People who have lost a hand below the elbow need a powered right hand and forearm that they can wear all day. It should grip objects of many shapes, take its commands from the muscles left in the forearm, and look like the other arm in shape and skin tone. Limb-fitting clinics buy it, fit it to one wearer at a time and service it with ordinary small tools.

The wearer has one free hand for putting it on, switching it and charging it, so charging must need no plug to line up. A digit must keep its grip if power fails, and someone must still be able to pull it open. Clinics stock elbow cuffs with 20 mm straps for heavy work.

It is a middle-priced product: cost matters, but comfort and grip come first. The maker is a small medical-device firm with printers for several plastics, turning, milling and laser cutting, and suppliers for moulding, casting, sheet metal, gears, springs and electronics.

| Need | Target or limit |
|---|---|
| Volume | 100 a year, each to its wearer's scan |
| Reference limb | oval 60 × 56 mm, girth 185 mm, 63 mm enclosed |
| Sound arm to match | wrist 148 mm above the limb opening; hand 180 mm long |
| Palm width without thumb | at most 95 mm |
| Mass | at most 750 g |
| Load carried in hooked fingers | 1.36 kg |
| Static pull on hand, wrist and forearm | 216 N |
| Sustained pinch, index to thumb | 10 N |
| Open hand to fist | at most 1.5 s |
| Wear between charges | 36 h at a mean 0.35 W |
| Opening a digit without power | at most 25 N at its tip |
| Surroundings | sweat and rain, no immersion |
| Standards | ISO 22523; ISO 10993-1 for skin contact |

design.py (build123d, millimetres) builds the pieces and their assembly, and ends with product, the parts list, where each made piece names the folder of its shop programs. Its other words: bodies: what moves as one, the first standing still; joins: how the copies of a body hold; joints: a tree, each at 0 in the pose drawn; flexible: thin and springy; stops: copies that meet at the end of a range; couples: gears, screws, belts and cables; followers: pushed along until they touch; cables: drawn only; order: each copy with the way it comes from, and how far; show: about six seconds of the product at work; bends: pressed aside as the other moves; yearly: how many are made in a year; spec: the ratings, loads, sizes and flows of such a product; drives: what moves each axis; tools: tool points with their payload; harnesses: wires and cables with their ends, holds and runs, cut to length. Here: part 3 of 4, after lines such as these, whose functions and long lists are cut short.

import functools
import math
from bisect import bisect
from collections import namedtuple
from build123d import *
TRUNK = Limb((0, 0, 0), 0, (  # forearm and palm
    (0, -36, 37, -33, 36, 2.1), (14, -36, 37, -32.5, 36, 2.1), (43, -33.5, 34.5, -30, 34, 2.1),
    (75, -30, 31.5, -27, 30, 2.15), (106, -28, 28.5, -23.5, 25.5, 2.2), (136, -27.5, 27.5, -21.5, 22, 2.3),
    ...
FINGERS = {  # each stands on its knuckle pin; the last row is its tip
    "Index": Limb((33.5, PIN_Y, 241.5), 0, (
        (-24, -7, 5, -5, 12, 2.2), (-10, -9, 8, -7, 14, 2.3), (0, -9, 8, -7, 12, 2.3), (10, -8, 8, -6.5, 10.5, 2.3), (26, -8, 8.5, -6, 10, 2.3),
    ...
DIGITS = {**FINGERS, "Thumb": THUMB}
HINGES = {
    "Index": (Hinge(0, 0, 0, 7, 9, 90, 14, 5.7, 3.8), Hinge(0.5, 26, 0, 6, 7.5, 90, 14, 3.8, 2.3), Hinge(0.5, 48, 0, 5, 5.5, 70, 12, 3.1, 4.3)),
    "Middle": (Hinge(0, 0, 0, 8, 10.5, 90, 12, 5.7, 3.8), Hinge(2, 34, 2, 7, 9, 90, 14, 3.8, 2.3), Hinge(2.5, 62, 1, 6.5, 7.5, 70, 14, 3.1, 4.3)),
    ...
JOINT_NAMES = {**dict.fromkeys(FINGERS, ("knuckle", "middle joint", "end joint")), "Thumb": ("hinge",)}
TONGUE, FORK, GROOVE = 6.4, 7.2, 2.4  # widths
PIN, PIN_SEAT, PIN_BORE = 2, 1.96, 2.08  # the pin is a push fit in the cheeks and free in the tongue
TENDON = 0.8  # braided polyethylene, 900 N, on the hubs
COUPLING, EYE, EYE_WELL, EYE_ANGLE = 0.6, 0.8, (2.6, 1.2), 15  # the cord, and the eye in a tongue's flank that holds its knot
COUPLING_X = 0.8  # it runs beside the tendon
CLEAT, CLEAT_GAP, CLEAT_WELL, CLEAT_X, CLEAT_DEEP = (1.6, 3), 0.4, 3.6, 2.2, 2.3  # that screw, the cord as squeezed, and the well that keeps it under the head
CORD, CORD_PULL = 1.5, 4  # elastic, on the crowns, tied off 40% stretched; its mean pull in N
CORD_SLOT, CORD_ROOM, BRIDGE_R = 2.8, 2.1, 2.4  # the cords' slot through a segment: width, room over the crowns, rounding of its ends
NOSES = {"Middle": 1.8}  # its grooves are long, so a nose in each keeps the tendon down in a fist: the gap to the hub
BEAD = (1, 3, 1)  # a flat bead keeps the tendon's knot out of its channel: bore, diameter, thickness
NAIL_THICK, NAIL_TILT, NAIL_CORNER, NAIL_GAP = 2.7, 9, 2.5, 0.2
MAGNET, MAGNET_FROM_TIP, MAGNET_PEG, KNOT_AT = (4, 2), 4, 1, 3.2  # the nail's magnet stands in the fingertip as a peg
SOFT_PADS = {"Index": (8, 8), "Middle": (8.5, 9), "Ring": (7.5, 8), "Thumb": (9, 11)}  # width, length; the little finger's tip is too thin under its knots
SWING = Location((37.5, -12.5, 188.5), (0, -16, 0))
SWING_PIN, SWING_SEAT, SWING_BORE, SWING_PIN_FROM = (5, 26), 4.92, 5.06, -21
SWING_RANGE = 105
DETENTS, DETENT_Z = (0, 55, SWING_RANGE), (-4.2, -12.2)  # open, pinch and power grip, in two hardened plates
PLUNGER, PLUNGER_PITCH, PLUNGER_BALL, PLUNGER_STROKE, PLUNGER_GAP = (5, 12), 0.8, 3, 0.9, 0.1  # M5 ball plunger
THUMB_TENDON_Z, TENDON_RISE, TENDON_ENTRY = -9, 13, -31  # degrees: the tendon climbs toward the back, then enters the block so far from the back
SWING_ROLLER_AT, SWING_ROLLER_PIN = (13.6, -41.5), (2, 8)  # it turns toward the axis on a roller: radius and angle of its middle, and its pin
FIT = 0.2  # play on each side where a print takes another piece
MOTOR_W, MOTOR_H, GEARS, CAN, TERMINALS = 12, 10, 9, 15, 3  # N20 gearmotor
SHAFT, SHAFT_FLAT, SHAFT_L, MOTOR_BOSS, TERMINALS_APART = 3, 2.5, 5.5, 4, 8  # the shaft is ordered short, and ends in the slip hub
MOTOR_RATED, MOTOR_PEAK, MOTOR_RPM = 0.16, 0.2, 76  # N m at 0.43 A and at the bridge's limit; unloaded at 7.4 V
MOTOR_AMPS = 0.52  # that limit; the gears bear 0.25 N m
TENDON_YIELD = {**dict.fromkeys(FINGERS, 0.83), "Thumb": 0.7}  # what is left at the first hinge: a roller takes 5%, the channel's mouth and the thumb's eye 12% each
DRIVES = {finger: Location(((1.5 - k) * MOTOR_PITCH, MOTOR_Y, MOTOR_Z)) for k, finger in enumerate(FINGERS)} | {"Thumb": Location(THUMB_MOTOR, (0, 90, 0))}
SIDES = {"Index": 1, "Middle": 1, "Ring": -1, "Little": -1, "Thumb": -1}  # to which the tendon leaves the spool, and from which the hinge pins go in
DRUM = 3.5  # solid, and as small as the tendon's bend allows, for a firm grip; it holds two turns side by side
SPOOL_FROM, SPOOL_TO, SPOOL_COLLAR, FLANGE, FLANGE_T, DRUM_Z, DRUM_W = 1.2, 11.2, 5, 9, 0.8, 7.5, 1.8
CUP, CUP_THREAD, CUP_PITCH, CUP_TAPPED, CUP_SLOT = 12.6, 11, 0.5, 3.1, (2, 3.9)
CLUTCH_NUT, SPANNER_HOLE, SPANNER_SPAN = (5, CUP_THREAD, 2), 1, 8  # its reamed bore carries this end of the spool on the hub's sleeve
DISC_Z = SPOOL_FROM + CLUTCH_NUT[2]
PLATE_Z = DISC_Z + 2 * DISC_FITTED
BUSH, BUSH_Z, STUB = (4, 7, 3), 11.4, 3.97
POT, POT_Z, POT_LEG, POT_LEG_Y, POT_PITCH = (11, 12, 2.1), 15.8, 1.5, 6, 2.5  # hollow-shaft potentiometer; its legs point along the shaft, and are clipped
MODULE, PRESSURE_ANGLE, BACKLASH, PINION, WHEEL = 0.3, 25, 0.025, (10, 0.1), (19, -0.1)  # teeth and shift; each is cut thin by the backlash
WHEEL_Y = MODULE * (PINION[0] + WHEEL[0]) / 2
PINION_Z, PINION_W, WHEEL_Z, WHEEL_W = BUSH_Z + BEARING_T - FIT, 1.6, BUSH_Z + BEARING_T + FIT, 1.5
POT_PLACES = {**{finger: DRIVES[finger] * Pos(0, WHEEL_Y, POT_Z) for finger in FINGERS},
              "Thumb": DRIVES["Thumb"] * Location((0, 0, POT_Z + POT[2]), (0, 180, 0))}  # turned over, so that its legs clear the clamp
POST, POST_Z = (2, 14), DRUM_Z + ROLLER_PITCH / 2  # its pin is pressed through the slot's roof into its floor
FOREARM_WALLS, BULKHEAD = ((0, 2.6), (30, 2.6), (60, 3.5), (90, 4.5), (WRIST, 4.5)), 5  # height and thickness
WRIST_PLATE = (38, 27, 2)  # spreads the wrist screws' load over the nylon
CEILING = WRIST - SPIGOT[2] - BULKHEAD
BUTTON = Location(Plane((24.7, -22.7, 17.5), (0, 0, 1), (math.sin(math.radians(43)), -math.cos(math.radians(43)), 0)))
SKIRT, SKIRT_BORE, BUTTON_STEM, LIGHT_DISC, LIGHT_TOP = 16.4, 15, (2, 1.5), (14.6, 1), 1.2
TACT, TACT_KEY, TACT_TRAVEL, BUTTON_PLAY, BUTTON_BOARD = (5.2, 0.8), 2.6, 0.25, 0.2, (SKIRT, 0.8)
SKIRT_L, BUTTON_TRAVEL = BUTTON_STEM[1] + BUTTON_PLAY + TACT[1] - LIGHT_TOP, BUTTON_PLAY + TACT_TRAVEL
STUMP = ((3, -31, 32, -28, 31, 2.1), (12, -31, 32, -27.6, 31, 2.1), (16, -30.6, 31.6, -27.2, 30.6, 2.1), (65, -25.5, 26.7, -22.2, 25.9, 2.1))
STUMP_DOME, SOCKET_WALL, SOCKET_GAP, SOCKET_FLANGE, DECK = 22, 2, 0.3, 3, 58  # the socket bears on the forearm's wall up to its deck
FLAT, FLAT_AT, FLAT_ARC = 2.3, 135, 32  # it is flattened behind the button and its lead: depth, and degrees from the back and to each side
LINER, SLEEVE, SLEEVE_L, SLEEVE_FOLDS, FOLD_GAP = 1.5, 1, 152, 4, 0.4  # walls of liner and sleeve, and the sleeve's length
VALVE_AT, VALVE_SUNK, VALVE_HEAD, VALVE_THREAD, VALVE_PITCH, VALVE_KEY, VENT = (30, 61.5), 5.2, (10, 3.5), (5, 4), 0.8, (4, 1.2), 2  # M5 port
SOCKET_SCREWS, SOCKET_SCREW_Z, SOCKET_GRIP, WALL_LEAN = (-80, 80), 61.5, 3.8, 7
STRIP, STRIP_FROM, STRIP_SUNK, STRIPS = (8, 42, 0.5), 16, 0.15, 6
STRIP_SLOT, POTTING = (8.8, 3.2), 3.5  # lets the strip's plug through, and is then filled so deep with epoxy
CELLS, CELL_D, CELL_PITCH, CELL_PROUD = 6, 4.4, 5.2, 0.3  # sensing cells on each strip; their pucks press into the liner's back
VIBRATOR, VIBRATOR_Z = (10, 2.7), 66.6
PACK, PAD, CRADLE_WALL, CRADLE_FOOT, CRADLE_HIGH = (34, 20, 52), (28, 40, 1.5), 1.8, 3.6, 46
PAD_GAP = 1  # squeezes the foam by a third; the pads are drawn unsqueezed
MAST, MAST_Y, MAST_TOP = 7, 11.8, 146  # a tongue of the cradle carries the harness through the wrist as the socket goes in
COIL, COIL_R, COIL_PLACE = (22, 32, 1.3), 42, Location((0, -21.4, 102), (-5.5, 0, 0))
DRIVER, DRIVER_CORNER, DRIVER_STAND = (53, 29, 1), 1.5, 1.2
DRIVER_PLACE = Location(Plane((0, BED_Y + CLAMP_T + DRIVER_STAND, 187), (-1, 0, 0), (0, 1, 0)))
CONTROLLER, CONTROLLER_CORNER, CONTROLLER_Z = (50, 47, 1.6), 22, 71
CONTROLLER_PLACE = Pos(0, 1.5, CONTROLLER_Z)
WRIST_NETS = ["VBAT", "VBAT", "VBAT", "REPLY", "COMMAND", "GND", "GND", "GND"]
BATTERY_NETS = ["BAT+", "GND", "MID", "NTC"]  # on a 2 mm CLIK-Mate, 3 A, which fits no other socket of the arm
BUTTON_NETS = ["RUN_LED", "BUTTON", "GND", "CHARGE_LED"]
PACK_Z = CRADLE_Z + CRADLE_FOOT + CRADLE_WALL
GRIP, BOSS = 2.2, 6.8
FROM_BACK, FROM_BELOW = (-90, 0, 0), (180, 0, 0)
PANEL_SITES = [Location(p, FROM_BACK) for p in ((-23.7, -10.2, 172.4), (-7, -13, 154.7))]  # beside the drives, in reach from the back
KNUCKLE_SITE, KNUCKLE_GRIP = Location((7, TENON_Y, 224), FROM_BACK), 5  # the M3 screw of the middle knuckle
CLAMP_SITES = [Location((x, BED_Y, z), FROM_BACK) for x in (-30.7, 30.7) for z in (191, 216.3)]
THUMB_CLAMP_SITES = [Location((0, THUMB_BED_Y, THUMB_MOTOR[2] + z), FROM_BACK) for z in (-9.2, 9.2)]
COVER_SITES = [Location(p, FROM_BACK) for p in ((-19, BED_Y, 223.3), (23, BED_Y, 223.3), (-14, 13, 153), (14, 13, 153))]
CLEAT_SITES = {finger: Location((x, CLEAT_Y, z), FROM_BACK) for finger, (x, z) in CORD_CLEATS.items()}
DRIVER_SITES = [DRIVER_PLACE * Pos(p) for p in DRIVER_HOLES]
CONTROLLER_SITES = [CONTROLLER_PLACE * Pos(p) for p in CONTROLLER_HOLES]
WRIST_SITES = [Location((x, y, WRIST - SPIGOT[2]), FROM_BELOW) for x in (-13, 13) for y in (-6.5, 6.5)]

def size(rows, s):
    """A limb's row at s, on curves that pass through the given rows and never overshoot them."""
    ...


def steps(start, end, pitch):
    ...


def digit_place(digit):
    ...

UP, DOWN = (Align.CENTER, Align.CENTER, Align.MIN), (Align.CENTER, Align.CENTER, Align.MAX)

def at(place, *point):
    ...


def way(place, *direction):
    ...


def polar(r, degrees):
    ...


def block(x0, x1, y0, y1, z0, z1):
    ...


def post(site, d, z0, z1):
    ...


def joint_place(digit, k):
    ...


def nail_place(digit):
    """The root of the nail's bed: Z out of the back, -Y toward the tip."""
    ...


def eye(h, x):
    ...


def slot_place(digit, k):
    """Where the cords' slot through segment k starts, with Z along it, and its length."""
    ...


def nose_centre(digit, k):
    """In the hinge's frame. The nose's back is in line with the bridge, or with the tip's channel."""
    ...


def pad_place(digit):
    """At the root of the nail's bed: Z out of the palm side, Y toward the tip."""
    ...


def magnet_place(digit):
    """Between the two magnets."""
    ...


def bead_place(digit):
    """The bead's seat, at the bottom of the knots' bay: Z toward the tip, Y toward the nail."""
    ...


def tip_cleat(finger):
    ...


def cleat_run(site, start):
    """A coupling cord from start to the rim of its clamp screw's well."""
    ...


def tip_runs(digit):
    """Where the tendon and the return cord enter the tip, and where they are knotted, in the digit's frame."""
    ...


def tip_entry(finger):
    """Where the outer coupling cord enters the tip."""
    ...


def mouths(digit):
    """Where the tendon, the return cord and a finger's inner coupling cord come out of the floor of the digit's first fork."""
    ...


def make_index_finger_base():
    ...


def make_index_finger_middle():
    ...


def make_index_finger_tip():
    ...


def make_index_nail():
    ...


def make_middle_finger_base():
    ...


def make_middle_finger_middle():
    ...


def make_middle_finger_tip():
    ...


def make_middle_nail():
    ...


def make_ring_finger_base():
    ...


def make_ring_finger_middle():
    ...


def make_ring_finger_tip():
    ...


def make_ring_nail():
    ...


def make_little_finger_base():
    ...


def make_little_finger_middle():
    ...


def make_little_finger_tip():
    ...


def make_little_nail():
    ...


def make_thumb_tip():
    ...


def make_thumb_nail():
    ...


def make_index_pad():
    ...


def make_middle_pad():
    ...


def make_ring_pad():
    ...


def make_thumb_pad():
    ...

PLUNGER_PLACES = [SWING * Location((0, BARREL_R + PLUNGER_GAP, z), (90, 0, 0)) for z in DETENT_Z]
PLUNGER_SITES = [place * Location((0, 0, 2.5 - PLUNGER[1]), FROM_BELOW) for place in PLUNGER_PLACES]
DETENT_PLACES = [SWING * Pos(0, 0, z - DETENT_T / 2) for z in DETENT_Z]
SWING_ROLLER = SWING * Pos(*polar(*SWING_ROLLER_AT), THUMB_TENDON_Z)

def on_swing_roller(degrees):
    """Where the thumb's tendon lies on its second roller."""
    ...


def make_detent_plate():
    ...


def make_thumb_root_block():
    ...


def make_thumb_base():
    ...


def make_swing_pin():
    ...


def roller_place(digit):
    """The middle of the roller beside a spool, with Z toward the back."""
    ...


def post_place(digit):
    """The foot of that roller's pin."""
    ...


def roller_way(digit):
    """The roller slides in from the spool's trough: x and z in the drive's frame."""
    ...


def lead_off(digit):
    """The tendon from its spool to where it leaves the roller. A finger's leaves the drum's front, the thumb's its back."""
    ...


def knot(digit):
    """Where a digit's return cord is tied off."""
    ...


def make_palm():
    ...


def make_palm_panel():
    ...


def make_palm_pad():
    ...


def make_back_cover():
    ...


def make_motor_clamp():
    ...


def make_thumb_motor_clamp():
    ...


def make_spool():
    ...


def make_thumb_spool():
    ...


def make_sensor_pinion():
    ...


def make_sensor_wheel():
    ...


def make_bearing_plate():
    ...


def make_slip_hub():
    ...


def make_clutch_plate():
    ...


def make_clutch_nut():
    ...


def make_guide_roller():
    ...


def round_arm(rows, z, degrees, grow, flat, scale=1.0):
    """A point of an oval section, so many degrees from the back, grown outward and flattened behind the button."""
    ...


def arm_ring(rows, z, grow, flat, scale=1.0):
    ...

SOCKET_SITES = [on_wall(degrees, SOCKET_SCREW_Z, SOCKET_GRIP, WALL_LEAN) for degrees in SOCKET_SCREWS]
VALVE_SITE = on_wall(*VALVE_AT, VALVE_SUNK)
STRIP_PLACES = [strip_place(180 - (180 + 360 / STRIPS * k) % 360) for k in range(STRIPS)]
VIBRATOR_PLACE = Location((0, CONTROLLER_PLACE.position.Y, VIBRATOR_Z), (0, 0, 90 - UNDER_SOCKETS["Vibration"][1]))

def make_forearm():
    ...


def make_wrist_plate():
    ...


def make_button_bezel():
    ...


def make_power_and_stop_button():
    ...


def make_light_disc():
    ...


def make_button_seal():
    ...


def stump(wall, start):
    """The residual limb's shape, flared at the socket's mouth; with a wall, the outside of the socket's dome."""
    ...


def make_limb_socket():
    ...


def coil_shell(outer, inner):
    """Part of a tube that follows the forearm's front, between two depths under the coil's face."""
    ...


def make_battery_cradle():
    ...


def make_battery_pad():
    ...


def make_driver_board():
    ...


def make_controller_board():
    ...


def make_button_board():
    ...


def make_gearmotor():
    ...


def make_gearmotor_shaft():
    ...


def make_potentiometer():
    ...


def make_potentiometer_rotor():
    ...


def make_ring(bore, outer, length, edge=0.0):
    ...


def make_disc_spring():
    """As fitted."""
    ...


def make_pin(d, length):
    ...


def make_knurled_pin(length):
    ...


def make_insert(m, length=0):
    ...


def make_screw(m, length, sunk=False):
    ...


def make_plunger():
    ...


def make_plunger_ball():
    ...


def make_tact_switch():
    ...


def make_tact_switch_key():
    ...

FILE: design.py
def make_suction_valve():  # its spring and seat are not drawn
    with BuildPart() as body:
        Cylinder(VALVE_HEAD[0] / 2, VALVE_HEAD[1], align=UP)
        chamfer(body.edges().sort_by(Axis.Z)[-1], 0.5)
        Cylinder(VALVE_THREAD[0] / 2, VALVE_THREAD[1], align=DOWN)
        add([post(Pos(), VENT, -VALVE_THREAD[1], 1), post(Pos(), VALVE_KEY[0] + FIT, 0, VALVE_HEAD[1])], mode=Mode.SUBTRACT)
        with Locations((0, 0, VALVE_HEAD[1])):
            with GridLocations(VALVE_HEAD[0] - 3, 1, 2, 1):  # for a pin spanner
                Cylinder(0.75, 2, align=DOWN, mode=Mode.SUBTRACT)
    return body.part


def make_valve_key():
    with BuildPart() as key:
        add(post(Pos(), VALVE_KEY[0], VALVE_KEY[1], VALVE_HEAD[1] + VALVE_KEY[1]))
        fillet(key.edges().sort_by(Axis.Z)[-1], 0.5)
    return key.part


def band(outer, inner, z0, z1):
    """What lies between two depths under the socket's inner wall."""
    with BuildPart() as layer:
        add(Solid.make_loft([arm_ring(STUMP, z, -outer, FLAT) for z in steps(z0, z1, 5)]))
        add(Solid.make_loft([arm_ring(STUMP, z, -inner, FLAT) for z in steps(z0 - FIT, z1 + FIT, 5)]), mode=Mode.SUBTRACT)
    return layer.part


def make_socket_liner():
    """As it lies in the socket."""
    low, high, pitch = SOCKET_FLANGE, SOCKET_FLANGE + SLEEVE_L / SLEEVE_FOLDS, SLEEVE + FOLD_GAP
    with BuildPart(mode=Mode.PRIVATE) as sleeve:
        add(band(LINER + FOLD_GAP, LINER + SLEEVE_FOLDS * pitch, low, high))
        for k in range(1, SLEEVE_FOLDS):
            shift = SLEEVE * (-1) ** k
            add(band(LINER + k * pitch, LINER + k * pitch + FOLD_GAP, low + shift, high + shift), mode=Mode.SUBTRACT)
    with BuildPart() as liner:
        add(stump(0, low))
        add(stump(-LINER, low - 1), mode=Mode.SUBTRACT)
        add([place * block(-STRIP[0] / 2, STRIP[0] / 2, -STRIP[2], LINER, 0, STRIP[1]) for place in STRIP_PLACES], mode=Mode.SUBTRACT)
        add(post(VALVE_SITE, VENT, -25, 0), mode=Mode.SUBTRACT)
        add([band(LINER / 2, LINER + pitch - SLEEVE / 2, low + FIT, low + FIT + SLEEVE), sleeve.part])
    return liner.part


def make_sensor_strip():
    with BuildPart() as strip:
        add(block(-STRIP[0] / 2, STRIP[0] / 2, -STRIP[2], 0, 0, STRIP[1]))
        add(block(-STRIP[0] / 2, STRIP[0] / 2, 1 - STRIP_SLOT[1], 0, STRIP[1] - 1.5, STRIP[1]))  # the joint of its leads
        with BuildSketch(Plane.XZ):
            with Locations(*((0, (k + 0.6) * CELL_PITCH) for k in range(CELLS))):
                Circle(CELL_D / 2)
        extrude(amount=STRIP[2] + CELL_PROUD)
    return strip.part


def make_slot_potting():
    with BuildPart() as potting:
        add(block(-STRIP_SLOT[0] / 2, STRIP_SLOT[0] / 2, -STRIP_SLOT[1], 0, STRIP[1] - POTTING, STRIP[1]))
        add(make_sensor_strip(), mode=Mode.SUBTRACT)
    return potting.part


def make_vibration_motor():
    with BuildPart() as motor:
        Cylinder(VIBRATOR[0] / 2, VIBRATOR[1], align=UP)
        add(block(0, VIBRATOR[0] / 2 + 1.5, -1.8, 1.8, 0, 1.6))
    return motor.part


def make_battery():
    with BuildPart() as pack:
        with BuildSketch():
            with GridLocations(1, PACK[1] / 2, 1, 2):
                RectangleRounded(PACK[0], PACK[1] / 2, 2)
        extrude(amount=PACK[2] - 2)  # two 103450 cells
        Box(PACK[0], PACK[1] - 8, PACK[2], align=UP)  # protection board under tape
    return pack.part


def make_charging_coil():
    return coil_shell(0, COIL[2])


# ================================================================ assembly
ALL_HINGES = [(digit, k) for digit in DIGITS for k in range(len(HINGES[digit]))]
PINS = {length: [(d, k) for d, k in ALL_HINGES if HINGES[d][k].pin == length] for length in (12, 14, 16)}
PIN_NAMES = {12: "Short hinge pin", 14: "Hinge pin", 16: "Thumb hinge pin"}
HAND_SITES = PANEL_SITES + CLAMP_SITES + THUMB_CLAMP_SITES + COVER_SITES
SMALL_INSERT_SITES = HAND_SITES + DRIVER_SITES + CONTROLLER_SITES
TIP_SITES = {finger: digit_place(finger) * tip_cleat(finger) for finger in FINGERS}
ALL_CLEATS = [*CLEAT_SITES.values(), *TIP_SITES.values()]

ROLLERS = {**{f"{digit.lower()} roller": roller_place(digit) for digit in DIGITS}, "swing roller": SWING_ROLLER}
DISC_PLACES = [Pos(0, 0, DISC_Z), Location((0, 0, PLATE_Z), FROM_BELOW)]


def pins(length):
    pin = make_knurled_pin(length)
    return [joint_place(digit, k) * Rot(0, 90 * SIDES[digit], 0) * Pos(0, 0, -length / 2) * pin for digit, k in PINS[length]]


if __name__ == "__main__":
    motor, shaft, bush, pot, rotor = make_gearmotor(), make_gearmotor_shaft(), make_ring(*BUSH, 0.2), make_potentiometer(), make_potentiometer_rotor()
    finger_spool, slip_hub, clutch_plate, disc_spring, clutch_nut = make_spool(), make_slip_hub(), make_clutch_plate(), make_disc_spring(), make_clutch_nut()
    bearing_plate, sensor_pinion, sensor_wheel = make_bearing_plate(), make_sensor_pinion(), make_sensor_wheel()
    magnet, bead, guide_pin, roller = make_pin(*MAGNET), make_ring(*BEAD, 0.2), make_pin(*POST), make_guide_roller()
    detent_plate, plunger, plunger_ball, plunger_insert = make_detent_plate(), make_plunger(), make_plunger_ball(), make_insert(PLUNGER[0])
    strip, potting, pad, small_insert, large_insert = make_sensor_strip(), make_slot_potting(), make_battery_pad(), make_insert(2), make_insert(3)
    hand_screw, board_screw, cradle_screw = make_screw(2, 5, sunk=True), make_screw(2, 4), make_screw(2, 8)
    wrist_screw, socket_screw, cord_screw, cord_insert = make_screw(3, 12), make_screw(3, 8, sunk=True), make_screw(*CLEAT), make_insert(CLEAT[0])
    assembly = Compound(children=[
        Location() * make_forearm(),  # Forearm-1
        Location() * make_palm(),  # Palm-1
        Location() * make_palm_panel(),  # Palm panel-1
        Location() * make_back_cover(),  # Back cover-1
        digit_place("Index") * make_index_finger_base(),  # Index finger base-1
        digit_place("Index") * make_index_finger_middle(),  # Index finger middle-1
        digit_place("Index") * make_index_finger_tip(),  # Index finger tip-1
        digit_place("Index") * make_index_nail(),  # Index nail-1
        digit_place("Middle") * make_middle_finger_base(),  # Middle finger base-1
        digit_place("Middle") * make_middle_finger_middle(),  # Middle finger middle-1
        digit_place("Middle") * make_middle_finger_tip(),  # Middle finger tip-1
        digit_place("Middle") * make_middle_nail(),  # Middle nail-1
        digit_place("Ring") * make_ring_finger_base(),  # Ring finger base-1
        digit_place("Ring") * make_ring_finger_middle(),  # Ring finger middle-1
        digit_place("Ring") * make_ring_finger_tip(),  # Ring finger tip-1
        digit_place("Ring") * make_ring_nail(),  # Ring nail-1
        digit_place("Little") * make_little_finger_base(),  # Little finger base-1
        digit_place("Little") * make_little_finger_middle(),  # Little finger middle-1
        digit_place("Little") * make_little_finger_tip(),  # Little finger tip-1
        digit_place("Little") * make_little_nail(),  # Little nail-1
        Location() * make_thumb_root_block(),  # Thumb root block-1
        Location() * make_thumb_base(),  # Thumb base-1
        digit_place("Thumb") * make_thumb_tip(),  # Thumb tip-1
        digit_place("Thumb") * make_thumb_nail(),  # Thumb nail-1
        digit_place("Index") * make_index_pad(),  # Index pad-1
        digit_place("Middle") * make_middle_pad(),  # Middle pad-1
        digit_place("Ring") * make_ring_pad(),  # Ring pad-1
        digit_place("Thumb") * make_thumb_pad(),  # Thumb pad-1
        Location() * make_palm_pad(),  # Palm pad-1
        *pins(12),  # Short hinge pin
        *pins(14),  # Hinge pin
        *pins(16),  # Thumb hinge pin
        *[digit_place(d) * magnet_place(d) * Pos(0, 0, z) * magnet for d in DIGITS for z in (-MAGNET[1], 0)],  # Magnet
        *[digit_place(d) * bead_place(d) * bead for d in DIGITS],  # Tendon bead
        *[site * cord_insert for site in ALL_CLEATS],  # Cord insert
        *[site * Pos(0, 0, CLEAT_GAP) * cord_screw for site in ALL_CLEATS],  # Cord clamp screw
        SWING * Pos(0, 0, SWING_PIN_FROM) * make_swing_pin(),  # Swing pin-1
        *[place * detent_plate for place in DETENT_PLACES],  # Detent plate
        *[site * plunger_insert for site in PLUNGER_SITES],  # Plunger insert
        *[place * plunger for place in PLUNGER_PLACES],  # Ball plunger
        *[place * plunger_ball for place in PLUNGER_PLACES],  # Plunger ball
        *[place * motor for place in DRIVES.values()],  # Gearmotor
        *[place * shaft for place in DRIVES.values()],  # Gearmotor shaft
        *[place * Pos(0, 0, SPOOL_FROM) * slip_hub for place in DRIVES.values()],  # Slip hub
        *[place * Pos(0, 0, PLATE_Z) * clutch_plate for place in DRIVES.values()],  # Clutch plate
        *[place * disc * disc_spring for place in DRIVES.values() for disc in DISC_PLACES],  # Disc spring
        *[place * Pos(0, 0, SPOOL_FROM) * clutch_nut for place in DRIVES.values()],  # Clutch nut
        *[DRIVES[finger] * finger_spool for finger in FINGERS],  # Spool
        DRIVES["Thumb"] * make_thumb_spool(),  # Thumb spool-1
        DRIVES["Thumb"] * Pos(0, 0, BUSH_Z) * bush,  # Spool bush-1
        *[DRIVES[finger] * Pos(0, 0, BUSH_Z) * bearing_plate for finger in FINGERS],  # Bearing plate
        *[DRIVES[finger] * Pos(0, 0, PINION_Z) * sensor_pinion for finger in FINGERS],  # Sensor pinion
        *[DRIVES[finger] * Pos(0, WHEEL_Y, WHEEL_Z) * sensor_wheel for finger in FINGERS],  # Sensor wheel
        *[place * pot for place in POT_PLACES.values()],  # Potentiometer
        *[place * rotor for place in POT_PLACES.values()],  # Potentiometer rotor
        *[place * roller for place in ROLLERS.values()],  # Guide roller
        *[post_place(digit) * guide_pin for digit in DIGITS],  # Guide pin
        SWING_ROLLER * Pos(0, 0, -SWING_ROLLER_PIN[1] / 2) * make_pin(*SWING_ROLLER_PIN),  # Short guide pin-1
        Location() * make_motor_clamp(),  # Motor clamp-1
        Location() * make_thumb_motor_clamp(),  # Thumb motor clamp-1
        DRIVER_PLACE * make_driver_board(),  # Driver board-1
        Pos(0, 0, CEILING - WRIST_PLATE[2]) * make_wrist_plate(),  # Wrist plate-1
        BUTTON * Pos(0, 0, -SKIRT_L - BUTTON_BOARD[1]) * make_button_board(),  # Button board-1
        BUTTON * Pos(0, 0, -SKIRT_L) * make_tact_switch(),  # Tact switch-1
        BUTTON * Pos(0, 0, -SKIRT_L) * make_tact_switch_key(),  # Tact switch key-1
        BUTTON * Pos(0, 0, -SKIRT_L) * make_button_seal(),  # Button seal-1
        BUTTON * Pos(0, 0, LIGHT_TOP - LIGHT_DISC[1]) * make_light_disc(),  # Light disc-1
        BUTTON * Pos(0, 0, LIGHT_TOP) * make_power_and_stop_button(),  # Power and stop button-1
        BUTTON * make_button_bezel(),  # Button bezel-1
        Location() * make_limb_socket(),  # Limb socket-1
        Location() * make_socket_liner(),  # Socket liner-1
        VALVE_SITE * make_insert(VALVE_THREAD[0]),  # Valve insert-1
        VALVE_SITE * make_suction_valve(),  # Suction valve-1
        VALVE_SITE * make_valve_key(),  # Valve key-1
        *[place * strip for place in STRIP_PLACES],  # Muscle sensor strip
        *[place * potting for place in STRIP_PLACES],  # Slot potting
        VIBRATOR_PLACE * make_vibration_motor(),  # Vibration motor-1
        CONTROLLER_PLACE * make_controller_board(),  # Controller board-1
        Location() * make_battery_cradle(),  # Battery cradle-1
        Pos(0, 0, PACK_Z) * make_battery(),  # Battery-1
        *[Location((0, s * PACK[1] / 2, PACK_Z + PAD[1] / 2 + 2), (-90 * s, 0, 0)) * pad for s in (-1, 1)],  # Battery pad
        COIL_PLACE * make_charging_coil(),  # Charging coil-1
        *[site * small_insert for site in SMALL_INSERT_SITES],  # Small insert
        *[site * large_insert for site in [*WRIST_SITES, *SOCKET_SITES, KNUCKLE_SITE]],  # Large insert
        *[site * Pos(0, 0, GRIP) * hand_screw for site in HAND_SITES],  # Cover screw
        *[site * Pos(0, 0, DRIVER[2]) * board_screw for site in DRIVER_SITES],  # Board screw
        *[site * Pos(0, 0, CONTROLLER[2] + CRADLE_FOOT) * cradle_screw for site in CONTROLLER_SITES],  # Cradle screw
        *[site * Pos(0, 0, BULKHEAD + WRIST_PLATE[2]) * wrist_screw for site in WRIST_SITES],  # Wrist screw
        *[site * Pos(0, 0, SOCKET_GRIP - 2 * FIT) * socket_screw for site in SOCKET_SITES],  # Socket screw
        KNUCKLE_SITE * Pos(0, 0, KNUCKLE_GRIP) * make_screw(3, 10),  # Knuckle screw-1
    ])


# ================================================================ motion
def copies(piece, numbers):
    return [f"{piece}-{n}" for n in numbers]


def number(digit):
    return list(DIGITS).index(digit) + 1


def links(digit):
    """The pieces of a digit from the palm outward, each with its body."""
    if digit == "Thumb":
        return [("Thumb base-1", "thumb base"), ("Thumb tip-1", "thumb tip")]
    parts = [f"{digit} finger {part}" for part in ("base", "middle", "tip")]
    return [("Palm panel-1" if digit == "Middle" else "Palm-1", "arm"), *((f"{p}-1", p.lower()) for p in parts)]


def joint_name(digit, k):
    return f"{digit.lower()} {JOINT_NAMES[digit][k]}"


def pin_copy(digit, k):
    length = HINGES[digit][k].pin
    return f"{PIN_NAMES[length]}-{PINS[length].index((digit, k)) + 1}"


def spool_copy(digit):
    return "Thumb spool-1" if digit == "Thumb" else f"Spool-{number(digit)}"


def bearing_copy(digit):
    return "Spool bush-1" if digit == "Thumb" else f"Bearing plate-{number(digit)}"


def clutch_copies(digit):
    """In the order in which they go into the spool's cup."""
    n = number(digit)
    return [f"Slip hub-{n}", f"Clutch plate-{n}", *copies("Disc spring", (2 * n, 2 * n - 1)), f"Clutch nut-{n}"]


def coupling_ratio(digit, k):
    """Degrees of hinge k for one of the first hinge, as the coupling cords set it."""
    hinges = HINGES[digit][:k + 1]
    return math.prod((a.crown + COUPLING / 2) / (b.hub + COUPLING / 2) for a, b in zip(hinges, hinges[1:]))


def spool_ratio(digit):
    """Degrees of the spool for one of the first hinge. The tendon lifts a little off the hubs in a tight fist"""
    return sum((2 * h.hub + TENDON) * coupling_ratio(digit, k) for k, h in enumerate(HINGES[digit])) / (DRUM + TENDON)


def hinge_torque(digit, motor):
    """At the first hinge alone: the tendon's pull on its hub, less the return cord's on its crown."""
    h = HINGES[digit][0]
    return round(motor * TENDON_YIELD[digit] * (2 * h.hub + TENDON) / (DRUM + TENDON) - CORD_PULL * (h.crown + CORD / 2) / 1000, 3)


def cord(points):
    """A taut cord through (body, point) pairs."""
    ways = [(b[1] - a[1]) * (b[1] - a[1]).length for a, b in zip(points, points[1:])]
    return [[body, p, (a + b).normalized()] for (body, p), a, b in zip(points, ways[:1] + ways, ways + ways[-1:])]


def in_tongue(digit, k, *points):
    return [(links(digit)[k + 1][1], at(joint_place(digit, k), *p)) for p in points]


def over_hub(digit, k, d, x):
    return in_tongue(digit, k, *((x, *polar(HINGES[digit][k].hub + d / 2, a)) for a in (-105, -70)))


def over_nose(digit, k, x):
    if digit not in NOSES:
        return []
    return in_tongue(digit, k, (x, *polar(HINGES[digit][k].hub + TENDON / 2, -42)), nose_centre(digit, k) + (x, *polar(BRIDGE_R + TENDON / 2, 115)))


def over_crown(digit, k, d, x):
    return in_tongue(digit, k, (x, HINGES[digit][k].crown + d / 2, 0))


def in_slot(digit, k, x, first, last, inset=0):
    place, length = slot_place(digit, k)
    return [(links(digit)[k + 1][1], at(digit_place(digit) * place, x, y, z)) for y, z in ((first, inset), (last, length - inset))]


def in_tip(digit, which):
    return [(links(digit)[-1][1], at(digit_place(digit), *p)) for p in tip_runs(digit)[which]]


def tendon(digit):
    (drum, *guide), last, x = lead_off(digit), len(HINGES[digit]) - 1, -COUPLING / 2
    points = [(f"{digit.lower()} spool", drum), *(("arm", p) for p in guide)]
    if digit == "Thumb":
        points += [*(("arm", on_swing_roller(a)) for a in steps(-TENDON_RISE, TENDON_ENTRY + 90, 40)), ("arm", at(SWING, 0, 0, THUMB_TENDON_Z))]
    points.append((links(digit)[0][1], mouths(digit)[0]))
    for k in range(last):
        points += over_hub(digit, k, TENDON, x) + over_nose(digit, k, x) + in_slot(digit, k, x, TENDON / 2, TENDON / 2, BRIDGE_R / 2)
    return cord(points + over_hub(digit, last, TENDON, x) + over_nose(digit, last, x) + in_tip(digit, 0))


def to_cleat(body, site, start):
    beside = way(site, 0, 0, 1).cross(start - site.position).normalized() * (CLEAT[0] / 2 + COUPLING)
    return [(body, p) for p in (*cleat_run(site, start), at(site, 0, 0, CLEAT_GAP / 2) + beside)]


def coupling_cord(finger, k):
    """From the body before hinge k, over that hinge's crown and the next one's hub, to the body after it."""
    hinges, x, seat = HINGES[finger], COUPLING_X, TONGUE / 2 - EYE_WELL[1]
    if k:
        start = in_tongue(finger, 0, eye(hinges[0], seat), eye(hinges[0], x))
        end = to_cleat(links(finger)[-1][1], TIP_SITES[finger], at(digit_place(finger), *tip_entry(finger)))
    else:
        start = to_cleat("arm", CLEAT_SITES[finger], mouths(finger)[2])[::-1]
        end = in_tongue(finger, 1, *((x, *polar(hinges[1].hub + COUPLING, a)) for a in (-35, 0)), eye(hinges[1], x), eye(hinges[1], seat))
    bridge = in_slot(finger, k, x, 0, COUPLING / 2, BRIDGE_R / 2)[1:]
    return cord(start + over_crown(finger, k, COUPLING, x) + bridge + over_hub(finger, k + 1, COUPLING, x) + end)


def return_cord(digit):
    body, hinges, x = links(digit)[0][1], HINGES[digit], -COUPLING / 2
    points = [(body, knot(digit)), (body, mouths(digit)[1])]
    for k, (a, b) in enumerate(zip(hinges, hinges[1:])):
        points += over_crown(digit, k, CORD, x) + in_slot(digit, k, x, a.crown + CORD / 2, b.crown + CORD / 2)[1:]
    return cord(points + over_crown(digit, len(hinges) - 1, CORD, x) + in_tip(digit, 1))


PLUNGERS, DETENT_COPIES = range(1, len(DETENT_Z) + 1), copies("Detent plate", range(1, len(DETENT_Z) + 1))
bodies = {"arm": ["Forearm-1", "Palm-1"], "thumb base": ["Thumb root block-1", "Thumb base-1", "Swing pin-1", *DETENT_COPIES],
          "button": ["Power and stop button-1", "Light disc-1"], "switch key": ["Tact switch key-1"], "valve key": ["Valve key-1"],
          **{f"plunger ball {n}": [f"Plunger ball-{n}"] for n in PLUNGERS}}
joints = [
    {"name": "thumb swing", "type": "hinge", "on": "arm", "moves": "thumb base", "at": at(SWING, 0, 0, THUMB_TENDON_Z), "axis": way(SWING, 0, 0, -1),
     "range": [0, SWING_RANGE], "holds_by": ["Plunger ball-1", "Detent plate-1"]},  # set with the other hand
    *({"name": f"detent {n}", "type": "slide", "on": "arm", "moves": f"plunger ball {n}", "at": place.position, "axis": [0, 1, 0], "range": [0, PLUNGER_STROKE]}
      for n, place in zip(PLUNGERS, PLUNGER_PLACES)),
    {"name": "button", "type": "slide", "on": "arm", "moves": "button", "at": BUTTON.position, "axis": way(BUTTON, 0, 0, -1), "range": [0, BUTTON_TRAVEL]},
    {"name": "switch", "type": "slide", "on": "arm", "moves": "switch key", "at": BUTTON.position, "axis": way(BUTTON, 0, 0, -1), "range": [0, TACT_TRAVEL]},
    {"name": "valve", "type": "slide", "on": "arm", "moves": "valve key", "at": VALVE_SITE.position, "axis": way(VALVE_SITE, 0, 0, -1), "range": [0, VALVE_KEY[1]]}]
joins = [["Thumb root block-1", "Thumb base-1", "glue"], ["Palm pad-1", "Palm panel-1", "glue"], ["Swing pin-1", "Thumb root block-1", "press"], *([copy, "Thumb root block-1", "glue"] for copy in DETENT_COPIES)]
couples, drives = [], []
for digit in DIGITS:
    n, chain, reel, ratio = number(digit), links(digit), f"{digit.lower()} spool", round(spool_ratio(digit), 2)
    for k, h in enumerate(HINGES[digit]):
        (inner, on), (outer, moves), place = chain[k], chain[k + 1], joint_place(digit, k)
        bodies[moves] = [outer]
        bodies[on].append(pin_copy(digit, k))
        joins.append([pin_copy(digit, k), inner, "press"])
        joints.append({"name": joint_name(digit, k), "type": "hinge", "on": on, "moves": moves, "at": place.position, "axis": way(place, 1, 0, 0), "range": [0, h.range]})
        if k:
            couples.append({"follows": joint_name(digit, k), "drive": joint_name(digit, 0), "ratio": round(coupling_ratio(digit, k), 3), "cable": True})
    bodies[moves] += [f"{digit} nail-1", f"Tendon bead-{n}", f"Magnet-{2 * n - 1}", f"Magnet-{2 * n}"]
    joins += [[f"Magnet-{2 * n - 1}", outer, "glue"], [f"Magnet-{2 * n}", f"{digit} nail-1", "glue"], [f"Magnet-{2 * n}", f"Magnet-{2 * n - 1}", "magnet"]]
    if digit in SOFT_PADS:
        bodies[moves].append(f"{digit} pad-1")
        joins.append([f"{digit} pad-1", outer, "glue"])
    bodies[reel] = [spool_copy(digit), *clutch_copies(digit), f"Gearmotor shaft-{n}", f"Sensor pinion-{n}" if digit in FINGERS else f"Potentiometer rotor-{n}"]
    joins += [[bearing_copy(digit), "Palm-1", "glue"], [f"Guide pin-{n}", "Palm-1", "press"]]
    winds = SIDES[digit] if digit == "Thumb" else -SIDES[digit]
    joints.append({"name": reel, "type": "hinge", "on": "arm", "moves": reel, "at": DRIVES[digit].position, "axis": way(DRIVES[digit], 0, 0, winds)})
    couples.append({"follows": reel, "drive": joint_name(digit, 0), "ratio": ratio, "cable": True})
    if digit in FINGERS:
        sensor = f"{digit.lower()} sensor wheel"
        bodies[sensor] = [f"Sensor wheel-{n}", f"Potentiometer rotor-{n}"]
        joins.append([f"Sensor pinion-{n}", spool_copy(digit), "press"])
        joints.append({"name": sensor, "type": "hinge", "on": "arm", "moves": sensor, "at": at(DRIVES[digit], 0, WHEEL_Y, WHEEL_Z), "axis": way(DRIVES[digit], 0, 0, winds)})
        couples.append({"follows": sensor, "drive": reel, "ratio": -PINION[0] / WHEEL[0], "between": [f"Sensor wheel-{n}", f"Sensor pinion-{n}"]})
    drives.append({"joint": joint_name(digit, 0), "by": [f"Gearmotor-{n}", f"Gearmotor shaft-{n}"], "rated": hinge_torque(digit, MOTOR_RATED),
                   "peak": hinge_torque(digit, MOTOR_PEAK), "speed": round(MOTOR_RPM * 6 / ratio)})
for n, finger in enumerate(FINGERS, len(FINGERS) + 1):
    bodies[links(finger)[-1][1]] += [f"Cord insert-{n}", f"Cord clamp screw-{n}"]
for n, (name, place) in enumerate(ROLLERS.items(), 1):  # idlers
    bodies[name] = [f"Guide roller-{n}"]
    joints.append({"name": name, "type": "hinge", "on": "arm", "moves": name, "at": place.position, "axis": way(place, 0, 0, 1)})

# ================================================================ fastening and order
# The piece that takes each group of inserts, the group's sites, and the inserts' and screws' numbers.
FIXINGS = {"panel": ("Palm panel-1", PANEL_SITES, "Small insert", 1, "Cover screw", 1), "clamp": ("Palm-1", CLAMP_SITES, "Small insert", 3, "Cover screw", 3),
           "thumb clamp": ("Palm-1", THUMB_CLAMP_SITES, "Small insert", 7, "Cover screw", 7), "cover": ("Palm-1", COVER_SITES, "Small insert", 9, "Cover screw", 9),
           "driver": ("Motor clamp-1", DRIVER_SITES, "Small insert", 13, "Board screw", 1), "cradle": ("Limb socket-1", CONTROLLER_SITES, "Small insert", 15, "Cradle screw", 1),
           "wrist": ("Palm-1", WRIST_SITES, "Large insert", 1, "Wrist screw", 1), "knuckle": ("Palm panel-1", [KNUCKLE_SITE], "Large insert", 7, "Knuckle screw", 1),
           "left socket": ("Limb socket-1", SOCKET_SITES[:1], "Large insert", 5, "Socket screw", 1), "right socket": ("Limb socket-1", SOCKET_SITES[1:], "Large insert", 6, "Socket screw", 2),
           "plungers": ("Palm-1", PLUNGER_SITES, "Plunger insert", 1, "Ball plunger", 1), "valve": ("Limb socket-1", [VALVE_SITE], "Valve insert", 1, "Suction valve", 1),
           "cords": ("Palm-1", [*CLEAT_SITES.values()], "Cord insert", 1, "Cord clamp screw", 1),
           **{finger: (links(finger)[-1][0], [site], "Cord insert", n, "Cord clamp screw", n) for n, (finger, site) in enumerate(TIP_SITES.items(), len(FINGERS) + 1)}}


def put(what, direction, travel):
    return {"put": what if isinstance(what, list) else [what], "from": direction, "travel": travel}


def inserts(fixing, travel=25):
    _, sites, piece, first, _, _ = FIXINGS[fixing]
    return put(copies(piece, range(first, first + len(sites))), way(sites[0], 0, 0, 1), travel)


def screws(fixing, travel=40):
    _, sites, _, _, piece, first = FIXINGS[fixing]
    return put(copies(piece, range(first, first + len(sites))), way(sites[0], 0, 0, 1), travel)


def pinned(digit, k, outer):
    """The tongue goes into its fork until its heel stands on the floor, and the pin is pressed through."""
    place = joint_place(digit, k)
    return [put(outer, way(place, 0, 0, 1), 30), put(pin_copy(digit, k), way(place, SIDES[digit], 0, 0), 18)]


def digit_steps(digit):
    """A finger is built aside and pinned to its knuckle. Its base and middle come with their coupling cords in their eyes."""
    chain = [copy for copy, _ in links(digit)]
    aside = [{"put": [chain[1]]}, *pinned(digit, 1, chain[2]), *pinned(digit, 2, chain[3]), inserts(digit)]
    return [{"group": digit, "steps": aside}, *pinned(digit, 0, f"@{digit}")]


def roller_steps(digit):
    """The roller drops into the spool's trough and slides under its roof; then its pin is pressed in."""
    n, (start, end) = number(digit), roller_way(digit)
    return [{"put": [f"Guide roller-{n}"], "path": [way(DRIVES[digit], start.X - end.X, 0, start.Y - end.Y), [0, 40, 0]]}, put(f"Guide pin-{n}", BACKWARD, 40)]


def drive_steps(digit):
    n, along = number(digit), way(DRIVES[digit], 0, 0, 1)
    pinion, wheel = ([put(f"{piece}-{n}", along, 6)] if digit in FINGERS else [] for piece in ("Sensor pinion", "Sensor wheel"))
    return [{"group": f"{digit} clutch", "steps": [{"put": [spool_copy(digit)]}, *pinion, *(put(copy, -along, 6) for copy in clutch_copies(digit))]},
            {"group": f"{digit} drive", "steps": [{"put": [f"Gearmotor-{n}", f"Gearmotor shaft-{n}"]}, put(f"@{digit} clutch", along, 12), put(bearing_copy(digit), along, 10),
                                                  *wheel, put([f"Potentiometer-{n}", f"Potentiometer rotor-{n}"], along, 6)]},
            put(f"@{digit} drive", BACKWARD, 40)]


def nail_steps(digit):
    """Tendon and return cord are threaded and tied; then the nail is hooked in at its root and tipped down."""
    n, bed = number(digit), digit_place(digit) * nail_place(digit)
    out, tipped = way(bed, 0, 0, 1), {"at": at(bed, 0, 0, NAIL_THICK / 2), "axis": way(bed, -1, 0, 0), "angle": 8}
    pads = [put(f"{digit} pad-1", way(digit_place(digit) * pad_place(digit), 0, 0, 1), 10)] if digit in SOFT_PADS else []
    return [*pads, put(f"Tendon bead-{n}", out, 12), put(f"Magnet-{2 * n - 1}", out, 8),
            {"group": f"{digit} nail", "steps": [{"put": [f"{digit} nail-1"]}, put(f"Magnet-{2 * n}", -out, 5)]},
            {"put": [f"@{digit} nail"], "turn": tipped, "path": [way(bed, 0, -1, 0.2), way(bed, 0, 0, 8)]}]


FORWARD, BACKWARD, ABOVE, BELOW, OUTWARD = [0, -1, 0], [0, 1, 0], [0, 0, 1], [0, 0, -1], way(BUTTON, 0, 0, 1)
STRIP_COPIES = copies("Muscle sensor strip", range(1, STRIPS + 1))
POTTING_COPIES = copies("Slot potting", range(1, STRIPS + 1))
# All inserts are knurled and melted in with a hot tip
joins += [[copy, FIXINGS[fixing][0], "press"] for fixing in FIXINGS for copy in inserts(fixing)["put"]]
joins += [[copy, "Limb socket-1", "glue"] for copy in [*STRIP_COPIES, *POTTING_COPIES, "Vibration motor-1", "Socket liner-1"]]
joins += [["Tact switch-1", "Button board-1", "solder"], ["Light disc-1", "Power and stop button-1", "glue"], ["Button seal-1", "Button board-1", "glue"],
          ["Button board-1", "Button bezel-1", "glue"], ["Button board-1", "Forearm-1", "glue"], ["Button bezel-1", "Forearm-1", "glue"]]
joins += [[copy, "Battery-1", "glue"] for copy in copies("Battery pad", (1, 2))] + [["Charging coil-1", "Battery cradle-1", "glue"], ["Battery-1", "Battery cradle-1", "snap"]]
order = [
    {"put": ["Palm-1"]}, inserts("clamp"), inserts("thumb clamp"), inserts("cover"), inserts("wrist"), inserts("plungers"), inserts("cords"),
    *(step for digit in DIGITS for step in roller_steps(digit)),
    *digit_steps("Ring"), *digit_steps("Little"), *digit_steps("Index"),
    {"group": "Thumb", "steps": [{"put": ["Thumb base-1"]}, put("Thumb root block-1", way(SWING, -1, 0, 0), 12), put(DETENT_COPIES, way(SWING, *polar(1, -SWING_RANGE / 2), 0), 16),
                                 *pinned("Thumb", 0, "Thumb tip-1")]},
    put("@Thumb", way(SWING, *polar(1, 135), 0), 30), put("Swing pin-1", way(SWING, 0, 0, -1), 35), *(put([f"Ball plunger-{n}", f"Plunger ball-{n}"], BACKWARD, 22) for n in PLUNGERS),
    {"group": "Panel", "steps": [{"put": ["Palm panel-1"]}, inserts("panel"), inserts("knuckle"), *(step for k in range(3) for step in pinned("Middle", k, links("Middle")[k + 1][0])),
                                 inserts("Middle")]},
    put("@Panel", FORWARD, 40), screws("knuckle"), screws("panel"),
    screws("cords"), *(screws(finger) for finger in FINGERS),
    {"group": "Swing roller", "steps": [{"put": [f"Guide roller-{len(ROLLERS)}"]}, put("Short guide pin-1", way(SWING, 0, 0, 1), 8)]}, put("@Swing roller", BACKWARD, 30),
    *(step for digit in DIGITS for step in drive_steps(digit)),
    *(step for digit in DIGITS for step in nail_steps(digit)), put("Palm pad-1", FORWARD, 10),
    put("Thumb motor clamp-1", BACKWARD, 30), screws("thumb clamp"), put("Motor clamp-1", BACKWARD, 20), screws("clamp"),
    inserts("driver"), put("Driver board-1", BACKWARD, 20), screws("driver"),
    {"group": "Forearm", "steps": [
        {"put": ["Forearm-1"]},
        {"group": "Button", "steps": [
            {"put": ["Button board-1"]}, put(["Tact switch-1", "Tact switch key-1"], OUTWARD, 5), put("Button seal-1", OUTWARD, 5),
            {"group": "Cap", "steps": [{"put": ["Light disc-1"]}, put("Power and stop button-1", OUTWARD, 5)]}, put("@Cap", OUTWARD, 10), put("Button bezel-1", OUTWARD, 10)]},
        put("@Button", OUTWARD, 10)]},
    put("@Forearm", BELOW, 20), put("Wrist plate-1", BELOW, 145), screws("wrist", 155),
    {"group": "Socket", "steps": [
        {"put": ["Limb socket-1"]}, inserts("cradle"), inserts("left socket"), inserts("right socket"), inserts("valve"),
        *({"put": [copy], "path": [way(place, 0, -0.9, -POTTING), way(place, 0, 0, -POTTING), way(place, 0, -12, -55)]} for copy, place in zip(STRIP_COPIES, STRIP_PLACES)),
        {"put": POTTING_COPIES, "in_place": "poured"}, put("Socket liner-1", BELOW, 70),
        put("Vibration motor-1", ABOVE, 20), put("Controller board-1", ABOVE, 20), put("Battery cradle-1", ABOVE, 20), screws("cradle", 75),
        {"group": "Battery", "steps": [{"put": ["Battery-1"]}, put("Battery pad-1", FORWARD, 10), put("Battery pad-2", BACKWARD, 10)]},
        put("@Battery", ABOVE, 70), put("Charging coil-1", FORWARD, 10)]},
    put("@Socket", BELOW, 150), screws("left socket"), screws("right socket"), put(["Suction valve-1", "Valve key-1"], way(VALVE_SITE, 0, 0, 1), 15),
    put("Back cover-1", BACKWARD, 25), screws("cover")]


# ================================================================ wiring
def socket(board, ref, **more):
    return {"board": f"{board} board-1", "ref": ref, **more}


def terminals(copy, by, place, out, points):
    """Wires that are soldered to a unit, or that it comes with."""
    spots = [at(place, *p) for p in points]
    return {"on": copy, "by": by, "at": sum(spots, Vector()) / len(spots), "out": way(place, *out), "pins": {str(k): p for k, p in enumerate(spots, 1)}}


def lead(name, after, start, end, via, gauge, wires, holds=None, **run):
    """A harness with two ends, pin to like pin; wires: net, colour, amps."""
    return {"name": name, "after": after, "ends": {"a": start, "b": end}, "holds": holds or {}, "runs": [{"via": ["a", *via, "b"], **run}],
            "wires": [[net, f"a.{k}", f"b.{k}", f"{gauge} {colour}", amps] for k, (net, colour, amps) in enumerate(wires, 1)]}


def taped(x, y, z):
    """To a face of the cradle's back."""
    return {"by": "tape", "on": "Battery cradle-1", "at": [x, y + 1.7, z], "along": BELOW}


MOTOR_LEADS, POT_LEADS, STRIP_LEAD = {**dict.fromkeys(FINGERS, 21), "Thumb": 26}, {**dict.fromkeys(FINGERS, 13), "Thumb": 19}, 19  # free lengths
BATTERY_LEAD_X, TAPE_Z, PEAK_AMPS = -9, PACK_Z + 28, len(DIGITS) * MOTOR_AMPS
SHARED_AMPS = round(PEAK_AMPS / 3, 2)  # three wires share each pole at the wrist
BY_REACH, BY_NUMBER = "too short to reach another socket", "numbered like its socket"
harnesses = []

for digit in DIGITS:
    n, place = number(digit), DRIVES[digit]
    tags = [(s * TERMINALS_APART / 2, 0, -GEARS - CAN - TERMINALS) for s in (1, -1)]
    legs = [(-k * POT_PITCH, POT_LEG_Y, -POT_LEG / 2) if digit == "Thumb" else (k * POT_PITCH, POT_LEG_Y, -POT_LEG) for k in (-1, 0, 1)]
    harnesses += [
        lead(f"{digit} motor lead", f"Gearmotor-{n}", terminals(f"Gearmotor-{n}", "solder", place, (0, 1, 0) if digit == "Thumb" else (0, 0, -1), tags), socket("Driver", f"J{1 + n}", keyed=BY_NUMBER, after="Driver board-1"),
             [MOTOR_LEADS[digit]], "AWG30 silicone", [(f"M{n}A", "red", MOTOR_AMPS), (f"M{n}B", "black", MOTOR_AMPS)]),
        lead(f"{digit} position lead", f"Potentiometer-{n}", terminals(f"Potentiometer-{n}", "solder", POT_PLACES[digit], (0, 1, 0) if digit == "Thumb" else (0, 0, -1), legs), socket("Driver", f"J{6 + n}", keyed=BY_REACH, after="Driver board-1"),
             [POT_LEADS[digit]], "AWG32 PTFE", [("+3V3", "red", 0.001), (f"POS{n}", "yellow", 0.001), ("GND", "black", 0.001)])]
for k, (copy, place) in enumerate(zip(STRIP_COPIES, STRIP_PLACES)):
    joint = [(CELLS / 2 - j, -STRIP_SLOT[1] / 2, STRIP[1]) for j in range(CELLS + 1)]
    nets = [f"STRIP{k + 1}", *(f"CELL{j}" for j in range(1, CELLS + 1))]
    harnesses.append(lead(f"Sensor lead {k + 1}", "Controller board-1", terminals(copy, "lead", place, (0, 0, 1), joint), socket("Controller", f"J{6 + k}", keyed=BY_REACH), [STRIP_LEAD],
                          "AWG32 PTFE", [(net, colour, 0.001) for net, colour in zip(nets, ("red", "brown", "orange", "yellow", "green", "blue", "violet"))]))
harnesses += [
    lead("Vibration lead", "Controller board-1", terminals("Vibration motor-1", "lead", VIBRATOR_PLACE, (1, 0, -0.3), [(VIBRATOR[0] / 2 + 1.5, y, 0.7) for y in (-0.6, 0.6)]),
         socket("Controller", "J5"), [16], "AWG32 PTFE", [("+3V3", "red", 0.08), ("BUZZ", "blue", 0.08)]),
    lead("Coil lead", "Charging coil-1", terminals("Charging coil-1", "lead", COIL_PLACE, (0, 0, -1), [(x, 0.8, -COIL[1] / 2) for x in (-2, -4)]),
         socket("Controller", "J3"), [19], "AWG28 silicone", [("COIL5V", "red", 0.5), ("GND", "black", 0.5)]),
    lead("Battery lead", "@Battery", terminals("Battery-1", "lead", Pos(BATTERY_LEAD_X, PACK[1] / 2 - 4, PACK_Z + PACK[2] - 0.6), (0, 1, 0.2), [(x, 0, 0) for x in steps(3, -3, 2)]),
         socket("Controller", "BT1", by="CLIK-Mate 4", amps=3), [29, "tape", 28], "AWG24 silicone", zip(BATTERY_NETS, ("red", "black", "blue", "white"), (PEAK_AMPS, PEAK_AMPS, 0.01, 0.001)),
         {"tape": taped(BATTERY_LEAD_X, PACK[1] / 2 + PAD_GAP + CRADLE_WALL, TAPE_Z)}),
    # The cradle's tongue carries its upper plug through the wrist; it is plugged in before the back cover is fitted.
    lead("Wrist harness", "Charging coil-1", socket("Driver", "J1", after="@Socket"), socket("Controller", "J2"),
         [30, "tip", 38, "root", 29], "AWG28 silicone",
         zip(WRIST_NETS, (*["red"] * 3, "green", "white", *["black"] * 3), (SHARED_AMPS,) * 3 + (0.001, 0.001) + (SHARED_AMPS,) * 3),
         {"tip": taped(0, MAST_Y + CRADLE_WALL, MAST_TOP - MAST / 2), "root": taped(0, MAST_Y + CRADLE_WALL, TAPE_Z)}),
    # Plugged in at the forearm's mouth; it lies down in the flat of the socket as that goes in.
    lead("Button lead", "@Button", socket("Button", "J1", out=ABOVE), socket("Controller", "J4"),
         [64, *(round_arm(TRUNK.rows, z, FLAT_AT, -size(FOREARM_WALLS, z)[0], FLAT / 2) for z in (DECK / 2, DECK))], "AWG32 PTFE",
         zip(BUTTON_NETS, ("blue", "white", "black", "orange"), (0.003,) * 4))]

# ================================================================ product
PAYLOAD, STATIC_LOAD = 1.36, 216  # kg lifted by the four fingers together; N that palm, wrist and forearm bear
SKIN = "#8c5335 plastic"  # the wearer's tone, printed in
PRINTS = ["Forearm", "Palm", "Palm panel", "Back cover", *(f"{finger} finger {part}" for finger in FINGERS for part in ("base", "middle", "tip")),
          "Thumb root block", "Thumb base", "Thumb tip", *(f"{digit} nail" for digit in DIGITS), "Limb socket"]
INNER_PRINTS = ["Motor clamp", "Thumb motor clamp", "Battery cradle"]
SOFT_PRINTS = [*(f"{digit} pad" for digit in SOFT_PADS), "Palm pad"]
GEARMOTOR, POTENTIOMETER = "micro metal gear motor N20, high-power 6 V winding (3 to 9 V), with 500:1 gearbox and short shaft, 76 rpm at 7.4 V", "rotary position sensor, hollow-shaft potentiometer 10k, 333 degrees, 4 mm D bore"
BALL_PLUNGER, SWITCH = "ball plunger M5 x 12, slot, stainless, heavy spring 19 to 27 N, with locking patch", "tact switch 5.2 x 5.2 x 0.8, SMD, sealed, 2.5 N, 50 mA"
VALVE = "one-way expulsion valve for suction sockets, M5, with face seal and push release"
TURNED = ["Swing pin", "Sensor wheel", "Button bezel", "Power and stop button"]


def cup_thread(male, start, length):
    return {"male": male, "d": CUP_THREAD, "pitch": CUP_PITCH, "from": [0, 0, start], "to": [0, 0, start + length]}


def pad_point(finger):
    """Where a handle lies in the hooked finger: at the root of its middle segment."""
    h = HINGES[finger][1]
    return at(joint_place(finger, 1), 0, size(FINGERS[finger].rows, h.z + h.cheek)[2], h.cheek)


def grip(thumb=0, **fingers):
    return {"thumb hinge": thumb, **{joint_name(finger, 0): fingers.get(finger.lower(), 0) for finger in FINGERS}}


product = {
    "name": "Prosthetic robotic hand and forearm",
    "yearly": 100,
    "pieces": {
        **{name: {"folder": name.lower().replace(" ", "_"), "material": "PA12", "finish": SKIN} for name in PRINTS},
        **{name: {"folder": name.lower().replace(" ", "_"), "material": "PA12", "finish": "light grey plastic"} for name in INNER_PRINTS},
        **{name: {"folder": name.lower().replace(" ", "_"), "material": "TPU", "finish": SKIN} for name in SOFT_PRINTS},
        "Wrist plate": {"folder": "wrist_plate", "material": "stainless steel 304", "finish": "stainless steel"},
        **{name: {"folder": name.lower().replace(" ", "_"), "material": "stainless steel 303", "finish": "stainless steel"} for name in TURNED},
        **{name: {"folder": name.lower().replace(" ", "_"), "material": "stainless steel 303", "finish": "stainless steel", "threads": [cup_thread(False, SPOOL_FROM, CUP_TAPPED)]}
           for name in ("Spool", "Thumb spool")},
        "Slip hub": {"folder": "slip_hub", "material": "phosphor bronze", "finish": "bronze"},
        "Clutch plate": {"folder": "clutch_plate", "material": "stainless spring steel 301", "finish": "stainless steel"},
        "Clutch nut": {"folder": "clutch_nut", "material": "brass C360", "finish": "brass", "threads": [cup_thread(True, 0, CLUTCH_NUT[2])]},
        "Bearing plate": {"folder": "bearing_plate", "material": "phosphor bronze", "finish": "bronze"},
        "Sensor pinion": {"folder": "sensor_pinion", "material": "brass C360", "finish": "brass"},
        "Guide roller": {"folder": "guide_roller", "material": "phosphor bronze", "finish": "bronze"},
        "Detent plate": {"folder": "detent_plate", "material": "stainless steel 420", "finish": "stainless steel"},
        "Light disc": {"folder": "light_disc", "material": "acrylic", "finish": "clear"},
        "Button board": {"folder": "button_board", "material": "FR4", "finish": "green plastic"},
        "Button seal": {"folder": "button_seal", "material": "foam", "finish": "white foam"},
        "Battery pad": {"folder": "battery_pad", "material": "foam", "finish": "black foam"},
        "Driver board": {"folder": "driver_board", "material": "FR4", "finish": "green plastic"},
        "Controller board": {"folder": "controller_board", "material": "FR4", "finish": "green plastic"},
        "Gearmotor": {"bought": GEARMOTOR, "material": "steel", "finish": "zinc steel", "grams": 8.5},
        "Gearmotor shaft": {"bought": GEARMOTOR, "material": "steel", "finish": "steel", "grams": 1.5},
        "Potentiometer": {"bought": POTENTIOMETER, "material": "PPS", "finish": "black plastic", "grams": 0.35},
        "Potentiometer rotor": {"bought": POTENTIOMETER, "material": "PPS", "finish": "white plastic", "grams": 0.05},
        "Spool bush": {"bought": "sintered bronze bush 4 x 7 x 3", "material": "sintered bronze", "finish": "bronze", "grams": 0.5},
        "Ball plunger": {"bought": BALL_PLUNGER, "material": "stainless steel 303", "finish": "stainless steel", "grams": 1.2,
                         "threads": [{"male": True, "d": PLUNGER[0], "pitch": PLUNGER_PITCH, "from": [0, 0, -PLUNGER[1]], "to": [0, 0, 0]}]},
        "Plunger ball": {"bought": BALL_PLUNGER, "material": "hardened stainless steel", "finish": "stainless steel", "grams": 0.11},
        "Disc spring": {"bought": "disc spring DIN 2093 B, 10 x 5.2 x 0.4, 209 N", "material": "spring steel 51CrV4", "finish": "phosphated, dark grey", "grams": 0.18, "flexible": True},
        "Tact switch": {"bought": SWITCH, "material": "PPS", "finish": "black plastic", "grams": 0.04},
        "Tact switch key": {"bought": SWITCH, "material": "stainless steel 304", "finish": "stainless steel", "grams": 0.01},
        "Suction valve": {"bought": VALVE, "material": "acetal (POM)", "finish": "black plastic", "grams": 0.5,
                          "threads": [{"male": True, "d": VALVE_THREAD[0], "pitch": VALVE_PITCH, "from": [0, 0, 0], "to": [0, 0, -VALVE_THREAD[1]]}]},
        "Valve key": {"bought": VALVE, "material": "acetal (POM)", "finish": "black plastic", "grams": 0.06},
        "Socket liner": {"bought": "soft polyurethane roll-on arm liner, closed end, 185 mm girth, trimmed to 220 mm", "material": "TPU", "finish": "grey rubber", "grams": 44},
        "Slot potting": {"bought": "medical-grade epoxy, 0.07 ml", "material": "epoxy resin", "finish": "grey plastic", "grams": 0.08},
        "Muscle sensor strip": {"bought": "force-sensing resistor strip, 6 cells with pucks, self-adhesive, with leads", "material": "polyester film", "finish": "black plastic", "grams": 0.6},
        "Vibration motor": {"bought": "coin vibration motor 1027, 3 V, 80 mA, self-adhesive, with leads", "material": "steel", "finish": "steel", "grams": 1},
        "Battery": {"bought": "lithium polymer battery pack 2S 103450, 7.4 V, 1.8 Ah, 13.3 Wh, 2C, with protection board, balance tap and thermistor", "material": "foil pouch, lithium polymer",
                    "finish": "silver foil", "grams": 72},
        "Charging coil": {"bought": "Qi wireless charging receiver, flexible coil on ferrite with rectifier, 5 V 1 A", "material": "copper", "finish": "copper", "grams": 4},
        "Tendon bead": {"bought": f"stainless steel spacer bead {BEAD[1]} x {BEAD[2]}, bore {BEAD[0]}", "material": "stainless steel 304", "finish": "stainless steel", "grams": 0.05},
        "Magnet": {"bought": "MAGNET 4x2"},
        **{name: {"bought": f"knurled pin {PIN} x {length}, straight knurl at one end", "material": "stainless steel 303", "finish": "stainless steel", "grams": round(0.025 * length, 2)}
           for length, name in PIN_NAMES.items()},
        "Guide pin": {"bought": "ISO2338 2x14", "finish": "stainless steel"},
        "Short guide pin": {"bought": "ISO2338 2x8", "finish": "stainless steel"},
        "Cord insert": {"bought": "INSERT M1.6x3"},
        "Cord clamp screw": {"bought": "ISO4762 M1.6x3", "finish": "stainless steel"},
        "Small insert": {"bought": "INSERT M2x3"},
        "Large insert": {"bought": "INSERT M3x5"},
        "Plunger insert": {"bought": "INSERT M5x7"},
        "Valve insert": {"bought": "INSERT M5x7"},
        "Cover screw": {"bought": "ISO10642 M2x5", "finish": "stainless steel"},
        "Board screw": {"bought": "ISO4762 M2x4", "finish": "stainless steel"},
        "Cradle screw": {"bought": "ISO4762 M2x8", "finish": "stainless steel"},
        "Wrist screw": {"bought": "ISO4762 M3x12", "finish": "stainless steel"},
        "Socket screw": {"bought": "ISO10642 M3x8", "finish": "stainless steel"},
        "Knuckle screw": {"bought": "ISO4762 M3x10", "finish": "stainless steel"},
    },
    "bodies": bodies,
    "joins": joins,
    "joints": joints,
    "stops": [{"joint": "thumb swing", "at": end, "between": ["Thumb root block-1", "Palm-1"]} for end in (0, SWING_RANGE)],
    "couples": couples,
    "followers": [*({"joint": f"detent {n}", "between": [f"Plunger ball-{n}", f"Detent plate-{n}"], "toward": -1} for n in PLUNGERS),
                  {"joint": "switch", "between": ["Tact switch key-1", "Power and stop button-1"], "toward": -1}],
    "bends": [["Button seal-1", "Light disc-1"]],
    "drives": drives,
    "tools": [{"on": f"{finger} finger middle-1", "at": pad_point(finger), "payload_kg": PAYLOAD / len(FINGERS)} for finger in FINGERS],
